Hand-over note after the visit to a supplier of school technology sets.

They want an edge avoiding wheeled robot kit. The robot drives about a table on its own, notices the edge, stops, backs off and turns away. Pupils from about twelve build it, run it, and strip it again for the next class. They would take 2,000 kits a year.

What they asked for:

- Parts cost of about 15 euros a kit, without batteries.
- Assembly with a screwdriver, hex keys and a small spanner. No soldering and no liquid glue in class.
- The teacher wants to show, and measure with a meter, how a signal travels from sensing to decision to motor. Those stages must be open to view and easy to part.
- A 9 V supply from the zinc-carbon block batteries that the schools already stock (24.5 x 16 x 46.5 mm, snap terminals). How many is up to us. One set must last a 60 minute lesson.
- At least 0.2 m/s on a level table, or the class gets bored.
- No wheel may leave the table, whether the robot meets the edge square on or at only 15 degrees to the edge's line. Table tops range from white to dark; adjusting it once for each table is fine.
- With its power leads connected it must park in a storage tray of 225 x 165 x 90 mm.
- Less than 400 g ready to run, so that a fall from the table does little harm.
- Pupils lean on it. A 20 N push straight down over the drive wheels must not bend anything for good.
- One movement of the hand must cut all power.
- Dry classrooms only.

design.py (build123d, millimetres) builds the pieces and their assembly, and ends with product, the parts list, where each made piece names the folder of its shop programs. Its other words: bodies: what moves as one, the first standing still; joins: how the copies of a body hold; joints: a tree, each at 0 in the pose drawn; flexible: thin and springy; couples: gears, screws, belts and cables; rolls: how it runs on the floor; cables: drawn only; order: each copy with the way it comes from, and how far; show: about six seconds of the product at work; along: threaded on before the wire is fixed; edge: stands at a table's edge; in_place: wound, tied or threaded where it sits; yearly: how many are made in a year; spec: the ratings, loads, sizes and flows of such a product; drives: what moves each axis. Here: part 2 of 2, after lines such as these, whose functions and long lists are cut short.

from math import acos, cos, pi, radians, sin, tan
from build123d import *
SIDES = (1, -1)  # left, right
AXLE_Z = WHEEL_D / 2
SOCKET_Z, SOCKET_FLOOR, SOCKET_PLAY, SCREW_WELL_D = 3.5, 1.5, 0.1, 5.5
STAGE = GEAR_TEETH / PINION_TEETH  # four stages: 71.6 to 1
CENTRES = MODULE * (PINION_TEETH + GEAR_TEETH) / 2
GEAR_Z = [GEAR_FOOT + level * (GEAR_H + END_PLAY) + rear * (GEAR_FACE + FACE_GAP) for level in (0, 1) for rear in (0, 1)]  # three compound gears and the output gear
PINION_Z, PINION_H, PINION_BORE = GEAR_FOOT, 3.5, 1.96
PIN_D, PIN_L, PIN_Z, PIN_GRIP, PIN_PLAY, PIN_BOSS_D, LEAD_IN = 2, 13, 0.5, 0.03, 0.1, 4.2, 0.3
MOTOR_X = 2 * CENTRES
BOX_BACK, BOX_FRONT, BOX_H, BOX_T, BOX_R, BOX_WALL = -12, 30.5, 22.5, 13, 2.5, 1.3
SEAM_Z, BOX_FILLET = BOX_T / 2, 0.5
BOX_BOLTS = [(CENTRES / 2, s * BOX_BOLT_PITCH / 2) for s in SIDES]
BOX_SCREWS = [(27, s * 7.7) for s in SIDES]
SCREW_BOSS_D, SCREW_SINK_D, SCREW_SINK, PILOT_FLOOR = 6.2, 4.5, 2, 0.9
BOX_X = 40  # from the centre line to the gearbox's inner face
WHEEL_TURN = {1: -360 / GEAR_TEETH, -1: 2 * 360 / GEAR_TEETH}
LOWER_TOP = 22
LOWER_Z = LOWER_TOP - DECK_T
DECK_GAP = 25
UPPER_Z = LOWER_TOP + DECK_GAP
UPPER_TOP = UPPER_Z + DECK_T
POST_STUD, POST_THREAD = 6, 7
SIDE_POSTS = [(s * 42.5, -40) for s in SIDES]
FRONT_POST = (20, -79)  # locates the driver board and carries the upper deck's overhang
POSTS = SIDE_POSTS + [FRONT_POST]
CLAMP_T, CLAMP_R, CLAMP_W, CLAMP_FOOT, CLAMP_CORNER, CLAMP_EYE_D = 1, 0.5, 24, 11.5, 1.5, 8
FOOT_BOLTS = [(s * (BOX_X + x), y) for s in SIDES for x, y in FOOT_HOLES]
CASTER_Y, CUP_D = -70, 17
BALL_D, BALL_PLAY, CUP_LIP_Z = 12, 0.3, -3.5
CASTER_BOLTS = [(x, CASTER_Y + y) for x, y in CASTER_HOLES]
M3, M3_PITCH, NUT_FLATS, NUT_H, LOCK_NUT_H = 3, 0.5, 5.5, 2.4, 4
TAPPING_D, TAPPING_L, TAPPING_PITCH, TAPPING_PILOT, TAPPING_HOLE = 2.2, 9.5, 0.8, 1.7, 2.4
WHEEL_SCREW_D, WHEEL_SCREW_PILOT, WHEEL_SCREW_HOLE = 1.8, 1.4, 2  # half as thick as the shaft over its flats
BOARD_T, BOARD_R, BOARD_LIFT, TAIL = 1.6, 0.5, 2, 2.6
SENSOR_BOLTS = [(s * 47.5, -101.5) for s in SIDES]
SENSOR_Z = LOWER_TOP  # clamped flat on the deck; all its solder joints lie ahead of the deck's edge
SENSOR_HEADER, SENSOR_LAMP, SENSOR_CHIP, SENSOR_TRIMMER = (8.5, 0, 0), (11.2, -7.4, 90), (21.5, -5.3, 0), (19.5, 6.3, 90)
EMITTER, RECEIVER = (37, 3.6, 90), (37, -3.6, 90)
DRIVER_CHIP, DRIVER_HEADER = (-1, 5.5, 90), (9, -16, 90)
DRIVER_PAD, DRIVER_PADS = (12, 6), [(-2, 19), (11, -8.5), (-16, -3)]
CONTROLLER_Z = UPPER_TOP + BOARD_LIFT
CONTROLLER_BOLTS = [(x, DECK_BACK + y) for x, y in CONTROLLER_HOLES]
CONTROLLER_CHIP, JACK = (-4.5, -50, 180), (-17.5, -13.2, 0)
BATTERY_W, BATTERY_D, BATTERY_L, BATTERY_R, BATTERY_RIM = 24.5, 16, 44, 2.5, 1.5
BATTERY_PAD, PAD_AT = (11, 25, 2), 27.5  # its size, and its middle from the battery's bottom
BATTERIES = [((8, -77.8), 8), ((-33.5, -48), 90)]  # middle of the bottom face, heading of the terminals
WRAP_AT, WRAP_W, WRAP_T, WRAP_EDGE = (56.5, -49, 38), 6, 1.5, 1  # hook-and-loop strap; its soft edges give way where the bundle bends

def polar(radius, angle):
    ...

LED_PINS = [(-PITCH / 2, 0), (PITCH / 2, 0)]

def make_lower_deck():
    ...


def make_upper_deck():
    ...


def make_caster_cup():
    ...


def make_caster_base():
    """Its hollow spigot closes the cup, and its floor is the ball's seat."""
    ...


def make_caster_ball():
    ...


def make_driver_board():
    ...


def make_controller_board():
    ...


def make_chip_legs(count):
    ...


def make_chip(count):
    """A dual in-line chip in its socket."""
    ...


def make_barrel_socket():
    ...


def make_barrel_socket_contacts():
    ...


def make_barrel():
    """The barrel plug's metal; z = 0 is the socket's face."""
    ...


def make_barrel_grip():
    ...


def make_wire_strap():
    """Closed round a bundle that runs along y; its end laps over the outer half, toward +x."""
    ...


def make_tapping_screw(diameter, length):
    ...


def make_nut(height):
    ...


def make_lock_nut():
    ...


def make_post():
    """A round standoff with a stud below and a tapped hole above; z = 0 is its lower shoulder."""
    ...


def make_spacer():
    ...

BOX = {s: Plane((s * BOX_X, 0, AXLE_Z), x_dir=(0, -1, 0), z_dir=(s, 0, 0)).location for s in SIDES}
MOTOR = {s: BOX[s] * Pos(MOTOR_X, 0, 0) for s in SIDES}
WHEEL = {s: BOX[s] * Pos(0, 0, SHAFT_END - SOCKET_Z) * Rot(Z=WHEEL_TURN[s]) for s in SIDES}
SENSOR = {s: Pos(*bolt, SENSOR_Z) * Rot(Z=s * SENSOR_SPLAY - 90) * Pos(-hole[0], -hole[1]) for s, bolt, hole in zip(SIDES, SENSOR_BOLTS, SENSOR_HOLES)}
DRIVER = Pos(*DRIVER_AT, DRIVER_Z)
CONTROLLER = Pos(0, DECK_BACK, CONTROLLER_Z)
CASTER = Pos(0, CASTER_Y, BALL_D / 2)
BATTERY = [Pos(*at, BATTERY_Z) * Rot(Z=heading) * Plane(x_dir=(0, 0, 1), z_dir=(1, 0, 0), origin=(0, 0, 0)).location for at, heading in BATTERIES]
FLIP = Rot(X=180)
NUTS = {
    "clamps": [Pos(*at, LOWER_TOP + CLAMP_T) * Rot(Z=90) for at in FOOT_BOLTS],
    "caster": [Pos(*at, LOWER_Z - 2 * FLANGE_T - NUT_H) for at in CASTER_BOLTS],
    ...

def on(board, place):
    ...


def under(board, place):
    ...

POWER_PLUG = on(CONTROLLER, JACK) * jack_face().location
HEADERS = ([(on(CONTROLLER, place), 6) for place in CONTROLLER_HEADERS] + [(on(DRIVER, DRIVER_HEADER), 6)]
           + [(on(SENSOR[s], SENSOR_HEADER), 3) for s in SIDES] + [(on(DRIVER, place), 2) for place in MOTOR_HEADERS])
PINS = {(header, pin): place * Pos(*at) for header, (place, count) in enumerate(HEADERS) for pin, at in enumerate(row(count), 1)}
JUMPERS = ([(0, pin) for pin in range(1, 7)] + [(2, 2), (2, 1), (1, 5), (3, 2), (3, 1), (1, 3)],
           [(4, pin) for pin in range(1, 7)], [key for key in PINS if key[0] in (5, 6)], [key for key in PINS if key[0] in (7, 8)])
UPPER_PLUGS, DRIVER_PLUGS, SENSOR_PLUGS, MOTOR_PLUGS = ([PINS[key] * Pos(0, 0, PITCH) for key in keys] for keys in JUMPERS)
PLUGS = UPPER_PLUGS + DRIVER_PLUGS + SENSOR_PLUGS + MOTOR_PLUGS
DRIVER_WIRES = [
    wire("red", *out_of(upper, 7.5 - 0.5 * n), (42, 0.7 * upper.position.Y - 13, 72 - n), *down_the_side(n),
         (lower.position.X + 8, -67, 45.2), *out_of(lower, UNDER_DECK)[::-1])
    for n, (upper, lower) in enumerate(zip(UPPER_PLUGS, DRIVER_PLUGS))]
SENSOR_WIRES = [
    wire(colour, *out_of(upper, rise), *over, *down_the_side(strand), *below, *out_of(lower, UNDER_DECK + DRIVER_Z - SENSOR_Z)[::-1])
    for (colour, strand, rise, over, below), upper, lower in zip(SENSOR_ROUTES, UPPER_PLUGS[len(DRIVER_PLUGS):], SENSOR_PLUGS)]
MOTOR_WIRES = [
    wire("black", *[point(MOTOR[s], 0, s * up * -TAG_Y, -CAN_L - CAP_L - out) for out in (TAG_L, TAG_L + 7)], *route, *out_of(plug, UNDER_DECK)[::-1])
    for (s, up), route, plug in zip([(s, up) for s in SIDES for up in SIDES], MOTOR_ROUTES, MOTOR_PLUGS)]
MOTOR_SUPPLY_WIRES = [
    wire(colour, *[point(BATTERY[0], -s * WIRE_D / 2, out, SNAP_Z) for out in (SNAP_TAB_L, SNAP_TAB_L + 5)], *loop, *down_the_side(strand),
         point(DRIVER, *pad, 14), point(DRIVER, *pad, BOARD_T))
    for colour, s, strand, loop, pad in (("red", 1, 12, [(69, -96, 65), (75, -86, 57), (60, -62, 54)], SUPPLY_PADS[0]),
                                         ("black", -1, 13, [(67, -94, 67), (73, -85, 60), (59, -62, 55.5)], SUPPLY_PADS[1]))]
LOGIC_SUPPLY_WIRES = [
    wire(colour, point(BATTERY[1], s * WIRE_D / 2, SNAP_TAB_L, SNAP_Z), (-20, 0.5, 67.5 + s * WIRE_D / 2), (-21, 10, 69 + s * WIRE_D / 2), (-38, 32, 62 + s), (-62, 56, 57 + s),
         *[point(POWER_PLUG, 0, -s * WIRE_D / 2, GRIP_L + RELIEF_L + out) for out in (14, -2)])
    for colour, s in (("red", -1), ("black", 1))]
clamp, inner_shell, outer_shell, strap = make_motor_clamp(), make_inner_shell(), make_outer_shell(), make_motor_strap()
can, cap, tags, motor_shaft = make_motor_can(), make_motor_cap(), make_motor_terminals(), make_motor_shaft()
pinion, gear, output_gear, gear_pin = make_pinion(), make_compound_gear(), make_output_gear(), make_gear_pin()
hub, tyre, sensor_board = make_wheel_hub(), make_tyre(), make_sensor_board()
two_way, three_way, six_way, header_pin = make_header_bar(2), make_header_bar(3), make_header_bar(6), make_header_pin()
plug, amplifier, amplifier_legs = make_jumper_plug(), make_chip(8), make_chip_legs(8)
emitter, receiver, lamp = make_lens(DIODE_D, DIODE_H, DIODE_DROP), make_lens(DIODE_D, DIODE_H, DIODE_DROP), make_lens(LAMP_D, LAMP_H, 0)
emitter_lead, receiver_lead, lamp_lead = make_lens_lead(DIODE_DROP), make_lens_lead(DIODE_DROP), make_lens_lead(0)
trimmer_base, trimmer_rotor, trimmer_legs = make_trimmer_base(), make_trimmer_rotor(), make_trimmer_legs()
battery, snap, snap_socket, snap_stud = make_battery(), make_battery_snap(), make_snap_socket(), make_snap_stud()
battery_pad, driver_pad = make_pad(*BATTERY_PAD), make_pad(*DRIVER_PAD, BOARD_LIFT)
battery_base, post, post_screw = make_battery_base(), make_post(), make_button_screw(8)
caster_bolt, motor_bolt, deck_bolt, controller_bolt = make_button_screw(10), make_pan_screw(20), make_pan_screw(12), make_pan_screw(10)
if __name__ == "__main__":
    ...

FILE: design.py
    shell_screw, wheel_screw = make_tapping_screw(TAPPING_D, TAPPING_L), make_tapping_screw(WHEEL_SCREW_D, 8)
    nut, lock_nut, spacer = make_nut(NUT_H), make_lock_nut(), make_spacer()
    assembly = Compound(children=[
        Pos(0, 0, LOWER_Z) * make_lower_deck(),  # Lower deck-1
        Pos(0, 0, UPPER_Z) * make_upper_deck(),  # Upper deck-1
        *[Pos(*at, LOWER_TOP) * post for at in SIDE_POSTS],  # Post
        Pos(*FRONT_POST, LOWER_TOP) * make_post(),  # Front post-1
        *[Pos(*at, UPPER_TOP) * post_screw for at in POSTS],  # Post screw
        *[Pos(s * BOX_X, 0, LOWER_TOP) * Rot(Z=90 - s * 90) * clamp for s in SIDES],  # Motor clamp
        *[BOX[s] * inner_shell for s in SIDES],  # Inner shell
        *[BOX[s] * outer_shell for s in SIDES],  # Outer shell
        *[BOX[s] * Pos(*at, BOX_T - SCREW_SINK) * shell_screw for s in SIDES for at in BOX_SCREWS],  # Shell screw
        *[BOX[s] * Pos(x, 0, PIN_Z) * gear_pin for s in SIDES for x in (0, CENTRES)],  # Gear pin
        *[MOTOR[s] * can for s in SIDES],  # Motor can
        *[MOTOR[s] * cap for s in SIDES],  # Motor end cap
        *[MOTOR[s] * tags for s in SIDES],  # Motor terminals
        *[MOTOR[s] * motor_shaft for s in SIDES],  # Motor shaft
        *[MOTOR[s] * strap for s in SIDES],  # Motor strap
        *[MOTOR[s] * Pos(0, 0, PINION_Z) * Rot(Z=180) * pinion for s in SIDES],  # Pinion
        *[BOX[s] * Pos(x, 0, z) * Rot(Z=turn) * gear for s in SIDES for x, z, turn in zip((CENTRES, 0, CENTRES), GEAR_Z, (180, 0, 180))],  # Compound gear
        *[BOX[s] * Pos(0, 0, GEAR_Z[3]) * Rot(Z=WHEEL_TURN[s]) * output_gear for s in SIDES],  # Output gear
        *[BOX[s] * Pos(*at, -CLAMP_T) * FLIP * motor_bolt for s in SIDES for at in BOX_BOLTS],  # Motor bolt
        *[WHEEL[s] * hub for s in SIDES],  # Wheel hub
        *[WHEEL[s] * Rot(Z=-WHEEL_TURN[s]) * tyre for s in SIDES],  # Tyre
        *[WHEEL[s] * Pos(0, 0, SOCKET_Z + SOCKET_FLOOR) * wheel_screw for s in SIDES],  # Wheel screw
        CASTER * make_caster_base(),  # Caster base-1
        CASTER * make_caster_cup(),  # Caster cup-1
        CASTER * make_caster_ball(),  # Caster ball-1
        *[Pos(*at, LOWER_TOP) * caster_bolt for at in CASTER_BOLTS],  # Caster bolt
        *[Pos(*at, LOWER_Z) * FLIP * deck_bolt for at in FOOT_BOLTS],  # Deck bolt
        *[Pos(*at, SENSOR_Z + BOARD_T) * deck_bolt for at in SENSOR_BOLTS],  # Deck bolt
        *[Pos(*at, CONTROLLER_Z + BOARD_T) * controller_bolt for at in CONTROLLER_BOLTS],  # Controller bolt
        *[BOX[s] * Pos(*at, BOX_T) * lock_nut for s in SIDES for at in BOX_BOLTS],  # Lock nut
        *[place * nut for places in NUTS.values() for place in places],  # Nut
        *[Pos(*at, UPPER_TOP) * spacer for at in CONTROLLER_BOLTS],  # Spacer
        *[SENSOR[s] * sensor_board for s in SIDES],  # Sensor board
        *[on(SENSOR[s], SENSOR_CHIP) * amplifier for s in SIDES],  # Amplifier
        *[on(SENSOR[s], SENSOR_CHIP) * amplifier_legs for s in SIDES],  # Amplifier legs
        *[on(SENSOR[s], SENSOR_TRIMMER) * trimmer_base for s in SIDES],  # Trimmer
        *[on(SENSOR[s], SENSOR_TRIMMER) * trimmer_rotor for s in SIDES],  # Trimmer rotor
        *[on(SENSOR[s], SENSOR_TRIMMER) * trimmer_legs for s in SIDES],  # Trimmer legs
        *[on(SENSOR[s], SENSOR_LAMP) * lamp for s in SIDES],  # Indicator LED
        *[on(SENSOR[s], SENSOR_LAMP) * Pos(*at) * lamp_lead for s in SIDES for at in LED_PINS],  # Indicator LED lead
        *[under(SENSOR[s], EMITTER) * emitter for s in SIDES],  # Infrared emitter
        *[under(SENSOR[s], EMITTER) * Pos(*at) * emitter_lead for s in SIDES for at in LED_PINS],  # Infrared emitter lead
        *[under(SENSOR[s], RECEIVER) * receiver for s in SIDES],  # Photodiode
        *[under(SENSOR[s], RECEIVER) * Pos(*at) * receiver_lead for s in SIDES for at in LED_PINS],  # Photodiode lead
        DRIVER * make_driver_board(),  # Driver board-1
        *[DRIVER * Pos(*at, -BOARD_LIFT) * driver_pad for at in DRIVER_PADS],  # Driver pad
        on(DRIVER, DRIVER_CHIP) * make_chip(16),  # Bridge chip-1
        on(DRIVER, DRIVER_CHIP) * make_chip_legs(16),  # Bridge chip legs-1
        CONTROLLER * make_controller_board(),  # Controller board-1
        on(CONTROLLER, CONTROLLER_CHIP) * make_chip(28),  # Microcontroller-1
        on(CONTROLLER, CONTROLLER_CHIP) * make_chip_legs(28),  # Microcontroller legs-1
        on(CONTROLLER, JACK) * make_barrel_socket(),  # Barrel socket-1
        on(CONTROLLER, JACK) * make_barrel_socket_contacts(),  # Barrel socket contacts-1
        *[place * six_way for place, count in HEADERS if count == 6],  # Six-way header
        *[place * three_way for place, count in HEADERS if count == 3],  # Three-way header
        *[place * two_way for place, count in HEADERS if count == 2],  # Two-way header
        *[place * header_pin for place in PINS.values()],  # Header pin
        *[place * plug for place in PLUGS],  # Jumper plug
        POWER_PLUG * make_barrel_grip(),  # Barrel plug-1
        POWER_PLUG * make_barrel(),  # Barrel plug sleeve-1
        *[place * battery for place in BATTERY],  # Battery
        *[place * battery_base for place in BATTERY],  # Battery base
        *[place * snap for place in BATTERY],  # Battery snap
        *[place * snap_socket for place in BATTERY],  # Snap socket
        *[place * snap_stud for place in BATTERY],  # Snap stud
        *[place * Pos(-BATTERY_W / 2, 0, PAD_AT) * Rot(Y=-90) * Rot(Z=90) * battery_pad for place in BATTERY],  # Battery pad
        Pos(*WRAP_AT) * make_wire_strap(),  # Wire strap-1
    ])


def copies(name, *numbers):
    return [f"{name}-{n}" for n in numbers]


def share(name, each, n):
    """The copies that belong to side or board n, where each has so many."""
    return copies(name, *range((n - 1) * each + 1, n * each + 1))


def nuts(job):
    jobs = [name for name, places in NUTS.items() for _ in places]
    return [f"Nut-{n}" for n, name in enumerate(jobs, 1) if name == job]


def put(names, way, travel):
    return {"put": names, "from": list(way), "travel": travel}


UP, DOWN = (0, 0, 1), (0, 0, -1)
HANDS = ((1, "left", 1), (2, "right", -1))  # number, name, side
PIN_NAMES = {key: f"Header pin-{n}" for n, key in enumerate(PINS, 1)}


def header_part(name, header):
    return [name], [pin for key, pin in PIN_NAMES.items() if key[0] == header]


BOARD_PARTS = {  # what stands on each board: (its body, its soldered leads)
    **{f"Sensor board-{n}": [
        ([f"Amplifier-{n}"], [f"Amplifier legs-{n}"]), ([f"Trimmer-{n}", f"Trimmer rotor-{n}"], [f"Trimmer legs-{n}"]), header_part(f"Three-way header-{n}", 4 + n),
        *[([f"{name}-{n}"], share(f"{name} lead", 2, n)) for name in ("Indicator LED", "Infrared emitter", "Photodiode")]] for n in (1, 2)},
    "Driver board-1": [(["Bridge chip-1"], ["Bridge chip legs-1"]), header_part("Six-way header-5", 4), *[header_part(f"Two-way header-{n}", 6 + n) for n in (1, 2)]],
    "Controller board-1": [(["Microcontroller-1"], ["Microcontroller legs-1"]), (["Barrel socket-1"], ["Barrel socket contacts-1"]),
                           *[header_part(f"Six-way header-{n + 1}", n) for n in range(4)]],
}


def board_group(board):
    return {"group": board, "steps": [
        {"put": [board]}, *[put(body + leads, DOWN if body[0].startswith(("Infrared", "Photodiode")) else UP, 15) for body, leads in BOARD_PARTS[board]]]}


def gearmotor_groups(n, hand, side):
    """The stock unit as its supplier builds it, the motor last and with its pinion on; then the clamp that the kit's maker bolts to it."""
    outward, inward = (side, 0, 0), (-side, 0, 0)
    supplied = [
        {"put": [f"Outer shell-{n}"]},
        put([f"Output gear-{n}"], inward, 20),
        put(share("Gear pin", 2, n), inward, 15),
        *[put([gear], inward, 15) for gear in share("Compound gear", 3, n)[::-1]],
        put([f"Inner shell-{n}"], inward, 15),
        put(share("Shell screw", 2, n), outward, 15),
        put([f"{name}-{n}" for name in ("Motor can", "Motor end cap", "Motor terminals", "Motor shaft", "Pinion")], inward, 30),
        put([f"Motor strap-{n}"], inward, 30)]
    clamped = [
        {"put": [f"@{hand} gearmotor as supplied"]},
        put([f"Motor clamp-{n}"], inward, 35),
        put(share("Motor bolt", 2, n), inward, 35),
        put(share("Lock nut", 2, n), outward, 15)]
    return [{"group": f"{hand} gearmotor as supplied", "steps": supplied}, {"group": f"{hand} gearmotor", "steps": clamped}]


def gear_train(n, hand):
    """From the wheel back to the motor: each joint, its distance ahead of the axle, and the gear that it turns."""
    first, second, third = share("Compound gear", 3, n)
    return [(f"{hand} wheel", 0, f"Output gear-{n}"), (f"{hand} third gear", CENTRES, third), (f"{hand} second gear", 0, second),
            (f"{hand} first gear", CENTRES, first), (f"{hand} rotor", MOTOR_X, f"Pinion-{n}")]


def unit(bought, **parts):
    """The pieces of one bought unit, each as (material, finish, grams), and any further words."""
    return {name.replace("_", " "): {"bought": bought, "material": material, "finish": finish, "grams": grams, **dict(*more)}
            for name, (material, finish, grams, *more) in parts.items()}


def made(folder, material, finish):
    return {"folder": folder, "material": material, "finish": finish}


def thread(male, start, end, diameter=M3, pitch=M3_PITCH):
    return {"male": male, "d": diameter, "pitch": pitch, "from": [0, 0, start], "to": [0, 0, end]}


POST_THREADS = {"threads": [thread(True, 0, -POST_STUD), thread(False, DECK_GAP, DECK_GAP - POST_THREAD)]}

product = {
    "name": "Edge avoiding robot kit",
    "yearly": 2000,
    "pieces": {
        "Lower deck": made("lower_deck", "plywood", "white paint"),
        "Upper deck": made("upper_deck", "plywood", "white paint"),
        "Motor clamp": made("motor_clamp", "steel HC260LA", "zinc steel"),
        "Sensor board": made("sensor_board", "FR4", "#6f9c40 plastic"),
        "Driver board": made("driver_board", "FR4", "#5c8c3c plastic"),
        "Controller board": made("controller_board", "FR4", "green"),
        "Post screw": {"bought": "ISO7380 M3x8", "finish": "zinc steel"},
        "Motor bolt": {"bought": "ISO7045 M3x20"},
        "Deck bolt": {"bought": "ISO7045 M3x12"},
        "Controller bolt": {"bought": "ISO7045 M3x10"},
        "Caster bolt": {"bought": "ISO7380 M3x10", "finish": "zinc steel"},
        "Lock nut": {"bought": "ISO10511 M3"},
        "Nut": {"bought": "ISO4032 M3"},
        "Wheel screw": {"bought": "TAPPING 1.8x8"},
        **unit("L-form BO gear motor with plastic gearbox 1:72, 5 to 12 V, 125 rpm and 0.55 A stalled at 9 V, shaft on one side",
               Inner_shell=("abs", "#e3cb1e plastic", 3.2), Outer_shell=("abs", "#e3cb1e plastic", 2.4),
               Shell_screw=("steel", "blackened steel", 0.4, {"threads": [thread(True, 0, -TAPPING_L, TAPPING_D, -TAPPING_PITCH)]}),
               Gear_pin=("steel", "steel", 0.3), Pinion=("acetal", "white plastic", 0.1), Compound_gear=("acetal", "white plastic", 0.45), Output_gear=("nylon", "#dd9a9a plastic", 0.85),
               Motor_can=("steel", "zinc steel", 14.5), Motor_end_cap=("nylon", "#e8e4d8 plastic", 1.4), Motor_terminals=("brass", "brass", 0.05),
               Motor_shaft=("steel", "steel", 0.8), Motor_strap=("pp", "#e2dccf plastic", 0.35, {"flexible": True})),
        **unit("BO motor wheel 70 x 10 with ribbed rubber tyre, for a 5.4 shaft with two flats",
               Wheel_hub=("abs", "#2450d0 plastic", 8.7), Tyre=("rubber", "black rubber", 14)),
        **unit("plastic ball caster, 12 mm steel ball, 19 high, flange 36 with three holes",
               Caster_base=("acetal", "white plastic", 3.4), Caster_cup=("acetal", "white plastic", 4.2), Caster_ball=("steel", "chrome", 7.1)),
        **unit("male-female round standoff M3 x 25 + 6, outside 4.5, nickel-plated brass", Post=("brass", "nickel", 3.3, POST_THREADS)),
        **unit("male-female round standoff M3 x 25 + 6, outside 4.5, blackened steel", Front_post=("steel", "blackened steel", 3.1, POST_THREADS)),
        **unit("round spacer M3 x 2, bore 3.2, outside 6, nylon", Spacer=("nylon", "white plastic", 0.05)),
        **unit("self-adhesive hook-and-loop pad 25 x 11, 2 thick when closed", Battery_pad=("nylon", "white plastic", 0.18)),
        **unit("double-sided foam mounting pad 12 x 6 x 2", Driver_pad=("foam", "white foam", 0.02)),
        **unit("back-to-back hook-and-loop tape, 1.5 thick, cut to 6 x 40", Wire_strap=("nylon", "white plastic", 0.12)),
        **unit("general purpose battery, 9 V block, 24.5 x 16 x 46.5, 0.35 Ah", Battery=("steel case with cells", "#1466e0 paint", 35.2), Battery_base=("steel", "blackened steel", 0.8)),
        **unit("snap connector for a 9 V battery, T type, with leads", Battery_snap=("pvc", "#3f9bea plastic", 1.2),
               Snap_socket=("brass", "nickel", 0.4), Snap_stud=("brass", "nickel", 0.3)),
        **unit("DC barrel plug 5.5 x 2.1, centre positive", Barrel_plug=("pvc", "black plastic", 2.2), Barrel_plug_sleeve=("brass", "nickel", 1)),
        **unit("power jack DC-005 for a 5.5 x 2.1 plug, 2.5 A", Barrel_socket=("pbt", "black plastic", 1.2), Barrel_socket_contacts=("brass", "nickel", 0.4)),
        **unit("jumper plug, single female crimp contact in its housing, 2.54 mm, 3 A", Jumper_plug=("nylon and brass", "black plastic", 0.15)),
        **unit("ATmega8A-PU microcontroller in a DIP-28 socket", Microcontroller=("epoxy", "black plastic", 3.3), Microcontroller_legs=("copper", "tin", 0.8)),
        **unit("L293D dual H-bridge, 600 mA, in a DIP-16 socket", Bridge_chip=("epoxy", "black plastic", 1.7), Bridge_chip_legs=("copper", "tin", 0.45)),
        **unit("LM358 amplifier in a DIP-8 socket", Amplifier=("epoxy", "black plastic", 0.85), Amplifier_legs=("copper", "tin", 0.22)),
        **unit("trimmer potentiometer RM-065, 10k", Trimmer=("phenolic", "black plastic", 0.15), Trimmer_rotor=("nylon", "#f09018 plastic", 0.05), Trimmer_legs=("steel", "tin", 0.06)),
        **unit("red LED 3 mm, 20 mA", Indicator_LED=("epoxy", "#c8141c plastic", 0.06), Indicator_LED_lead=("steel", "tin", 0.005)),
        **unit("infrared LED 5 mm, 940 nm, 50 mA", Infrared_emitter=("epoxy", "#263a4c plastic", 0.2), Infrared_emitter_lead=("steel", "tin", 0.013)),
        **unit("infrared photodiode 5 mm, daylight filter, 35 to 60 uA at 1 mW/cm2", Photodiode=("epoxy", "black plastic", 0.2), Photodiode_lead=("steel", "tin", 0.013)),
        **unit("pin header strip, 2.54 mm pitch, straight, broken to length", Header_pin=("brass", "gold", 0.04),
               **{f"{word}-way header": ("pbt", "black plastic", grams) for word, grams in (("Two", 0.04), ("Three", 0.06), ("Six", 0.12))}),
    },
    "bodies": {
        "frame": [],
        **{joint: [gear] for n, hand, _ in HANDS for joint, _, gear in gear_train(n, hand)},
        **{f"{hand} wheel": [f"{name}-{n}" for name in ("Output gear", "Wheel hub", "Tyre", "Wheel screw")] + share("Gear pin", 2, n)[:1] for n, hand, _ in HANDS},
        **{f"{hand} rotor": [f"Motor shaft-{n}", f"Pinion-{n}"] for n, hand, _ in HANDS},
        "caster ball": ["Caster ball-1"],
    },
    "joins": [
        *[[f"Battery pad-{n}", other, "glue"] for n in (1, 2) for other in ("Upper deck-1", f"Battery-{n}")],
        *[[f"Driver pad-{n}", other, "glue"] for n in (1, 2, 3) for other in ("Lower deck-1", "Driver board-1")],
        *[[lead, board, "solder"] for board, parts in BOARD_PARTS.items() for _, leads in parts for lead in leads],
        *[[f"{contact}-{n}", f"Battery-{n}", "press"] for n in (1, 2) for contact in ("Snap socket", "Snap stud")],
        *[[f"Jumper plug-{n}", PIN_NAMES[key], "press"] for n, key in enumerate(sum(JUMPERS, []), 1)],
        ["Barrel plug sleeve-1", "Barrel socket contacts-1", "press"],
    ],
    "joints": [
        *[{"name": joint, "type": "hinge", "on": "frame", "moves": joint, "at": [side * (BOX_X + SEAM_Z), -ahead, AXLE_Z], "axis": [1, 0, 0]}
          for n, hand, side in HANDS for joint, ahead, _ in gear_train(n, hand)],
        {"name": "caster", "type": "ball", "on": "frame", "moves": "caster ball", "at": [0, CASTER_Y, BALL_D / 2], "axis": [1, 0, 0]},
    ],
    "couples": [{"follows": fast[0], "drive": slow[0], "ratio": -STAGE, "between": [fast[2], slow[2]]}
                for n, hand, _ in HANDS for slow, fast in zip(gear_train(n, hand), gear_train(n, hand)[1:])],
    # The battery limits the drives: a zinc-carbon block has 15 ohm inside, the fuse 1 ohm, and diode and bridge drop 2 to 2.2 V.
    # A motor has 16.4 ohm, idles at 0.04 A and gives 0.46 N m at the wheel for each ampere beyond that (8.9 mN m/A, 71.6 to 1, 72 %).
    # On the level: 0.046 A and 5.2 V a motor, 67 rpm, 0.245 m/s. Rated: 0.073 A. Both stalled: 0.14 A each, twice the torque at which a tyre slips.
    "drives": [{"joint": f"{hand} wheel", "by": [f"Motor can-{n}", f"Motor shaft-{n}"], "rated": 0.015, "peak": 0.045, "speed": 400, "brake": False} for n, hand, _ in HANDS],
    "rolls": {"along": [0, -1, 0], "wheels": [*[[f"{hand} wheel", f"Tyre-{n}"] for n, hand, _ in HANDS], ["caster.turn", "Caster ball-1"]]},
    "edge": [0, -1, 340],
    # Rails: left battery, 9 V, 0.11 A running and 0.28 A stalled (0.58 A from an alkaline block) -> soldered leads -> resettable fuse that holds 0.2 A
    #        and trips at 0.4 A -> Schottky diode -> MOSFET that conducts only while the controller's 5 V is there -> the L293D's motor supply.
    #        right battery, 9 V, 0.1 A -> barrel plug -> 0.2 A resettable fuse -> Schottky diode -> SPX2920 low-drop regulator, which gets 7 V and needs 5.3
    #        -> 5 V for the ATmega8, both sensors (26 mA each) and the L293D's logic and enables (35 mA).
    # Left motor: L293D outputs 1 and 2, two black leads; right motor: outputs 3 and 4, two black leads; 0.35 A at most, of the 0.6 A that an output bears.
    # Driver inputs 1 to 4: PB2, PB1, PB0 and PD7, four jumpers, each pulled low on the driver; two more bring 5 V and ground.
    # A motor that runs backwards is put right by swapping its two input jumpers on the controller.
    # Left sensor: PD0; right sensor: PD6; three jumpers each, for 5 V, ground and signal.
    # There are no brakes, encoders or power switch. The reset button stops both motors while it is held; pulling the barrel plug cuts off both batteries.
    "cables": DRIVER_WIRES + SENSOR_WIRES + MOTOR_WIRES + MOTOR_SUPPLY_WIRES + LOGIC_SUPPLY_WIRES,
    "order": [
        *[group for hand in HANDS for group in gearmotor_groups(*hand)],
        *[board_group(board) for board in BOARD_PARTS],
        {"group": "upper storey", "steps": [
            {"put": ["Upper deck-1"]},
            put(copies("Spacer", 1, 2, 3), UP, 10),
            put(["@Controller board-1"], UP, 15),
            put(copies("Controller bolt", 1, 2, 3), UP, 25),
            put(nuts("controller"), DOWN, 10)]},
        {"put": ["Lower deck-1"]},
        *[put([f"@{hand} gearmotor"], UP, 15) for _, hand, _ in HANDS],
        put(copies("Deck bolt", 1, 2, 3, 4), DOWN, 15),
        put(nuts("clamps"), UP, 30),
        put(copies("Post", 1, 2) + ["Front post-1"], UP, 15),
        put(nuts("posts"), DOWN, 10),
        put(["Caster base-1", "Caster cup-1", "Caster ball-1"], DOWN, 15),
        put(copies("Caster bolt", 1, 2, 3), UP, 20),
        put(nuts("caster"), DOWN, 20),
        put(copies("Driver pad", 1, 2, 3), UP, 10),
        put(["@Driver board-1"], UP, 35),  # down the front post
        *[put([f"@Sensor board-{n}"], UP, 20) for n in (1, 2)],
        put(copies("Deck bolt", 5, 6), UP, 25),
        put(nuts("sensors"), DOWN, 10),
        *[put([f"Jumper plug-{n}"], UP, 15) for n in range(len(UPPER_PLUGS) + 1, len(PLUGS) + 1)],
        put(["@upper storey"], UP, 40),
        put(copies("Post screw", 1, 2, 3), UP, 15),
        *[put([f"Jumper plug-{n}"], UP, 15) for n in range(1, len(UPPER_PLUGS) + 1)],
        {"put": ["Wire strap-1"], "in_place": "tied"},
        *[step for n, _, side in HANDS for step in (put([f"Wheel hub-{n}", f"Tyre-{n}"], (side, 0, 0), 15), put([f"Wheel screw-{n}"], (side, 0, 0), 15))],
        put(copies("Battery pad", 1, 2), UP, 30),
        *[put([f"Battery-{n}", f"Battery base-{n}"], UP, 30) for n in (1, 2)],
        *[put([f"Battery snap-{n}", f"Snap socket-{n}", f"Snap stud-{n}"], (*polar(1, radians(heading)), 0), 15) for n, (_, heading) in enumerate(BATTERIES, 1)],
        put(["Barrel plug-1", "Barrel plug sleeve-1"], (0, 1, 0), 20),
    ],
    "show": [
        {"light": True, "seconds": 0.4},
        {"move": {"roll": 220}, "seconds": 1.8},
        {"light": False, "seconds": 0.5},
        {"move": {"roll": 190}, "seconds": 0.4},
        {"light": True, "seconds": 0.2},
        {"move": {"roll": 0}, "seconds": 1.5},
        {"move": {"roll": 140}, "seconds": 1.2},
    ],
    "spec": {"grams": 320, "volts": 9},
}
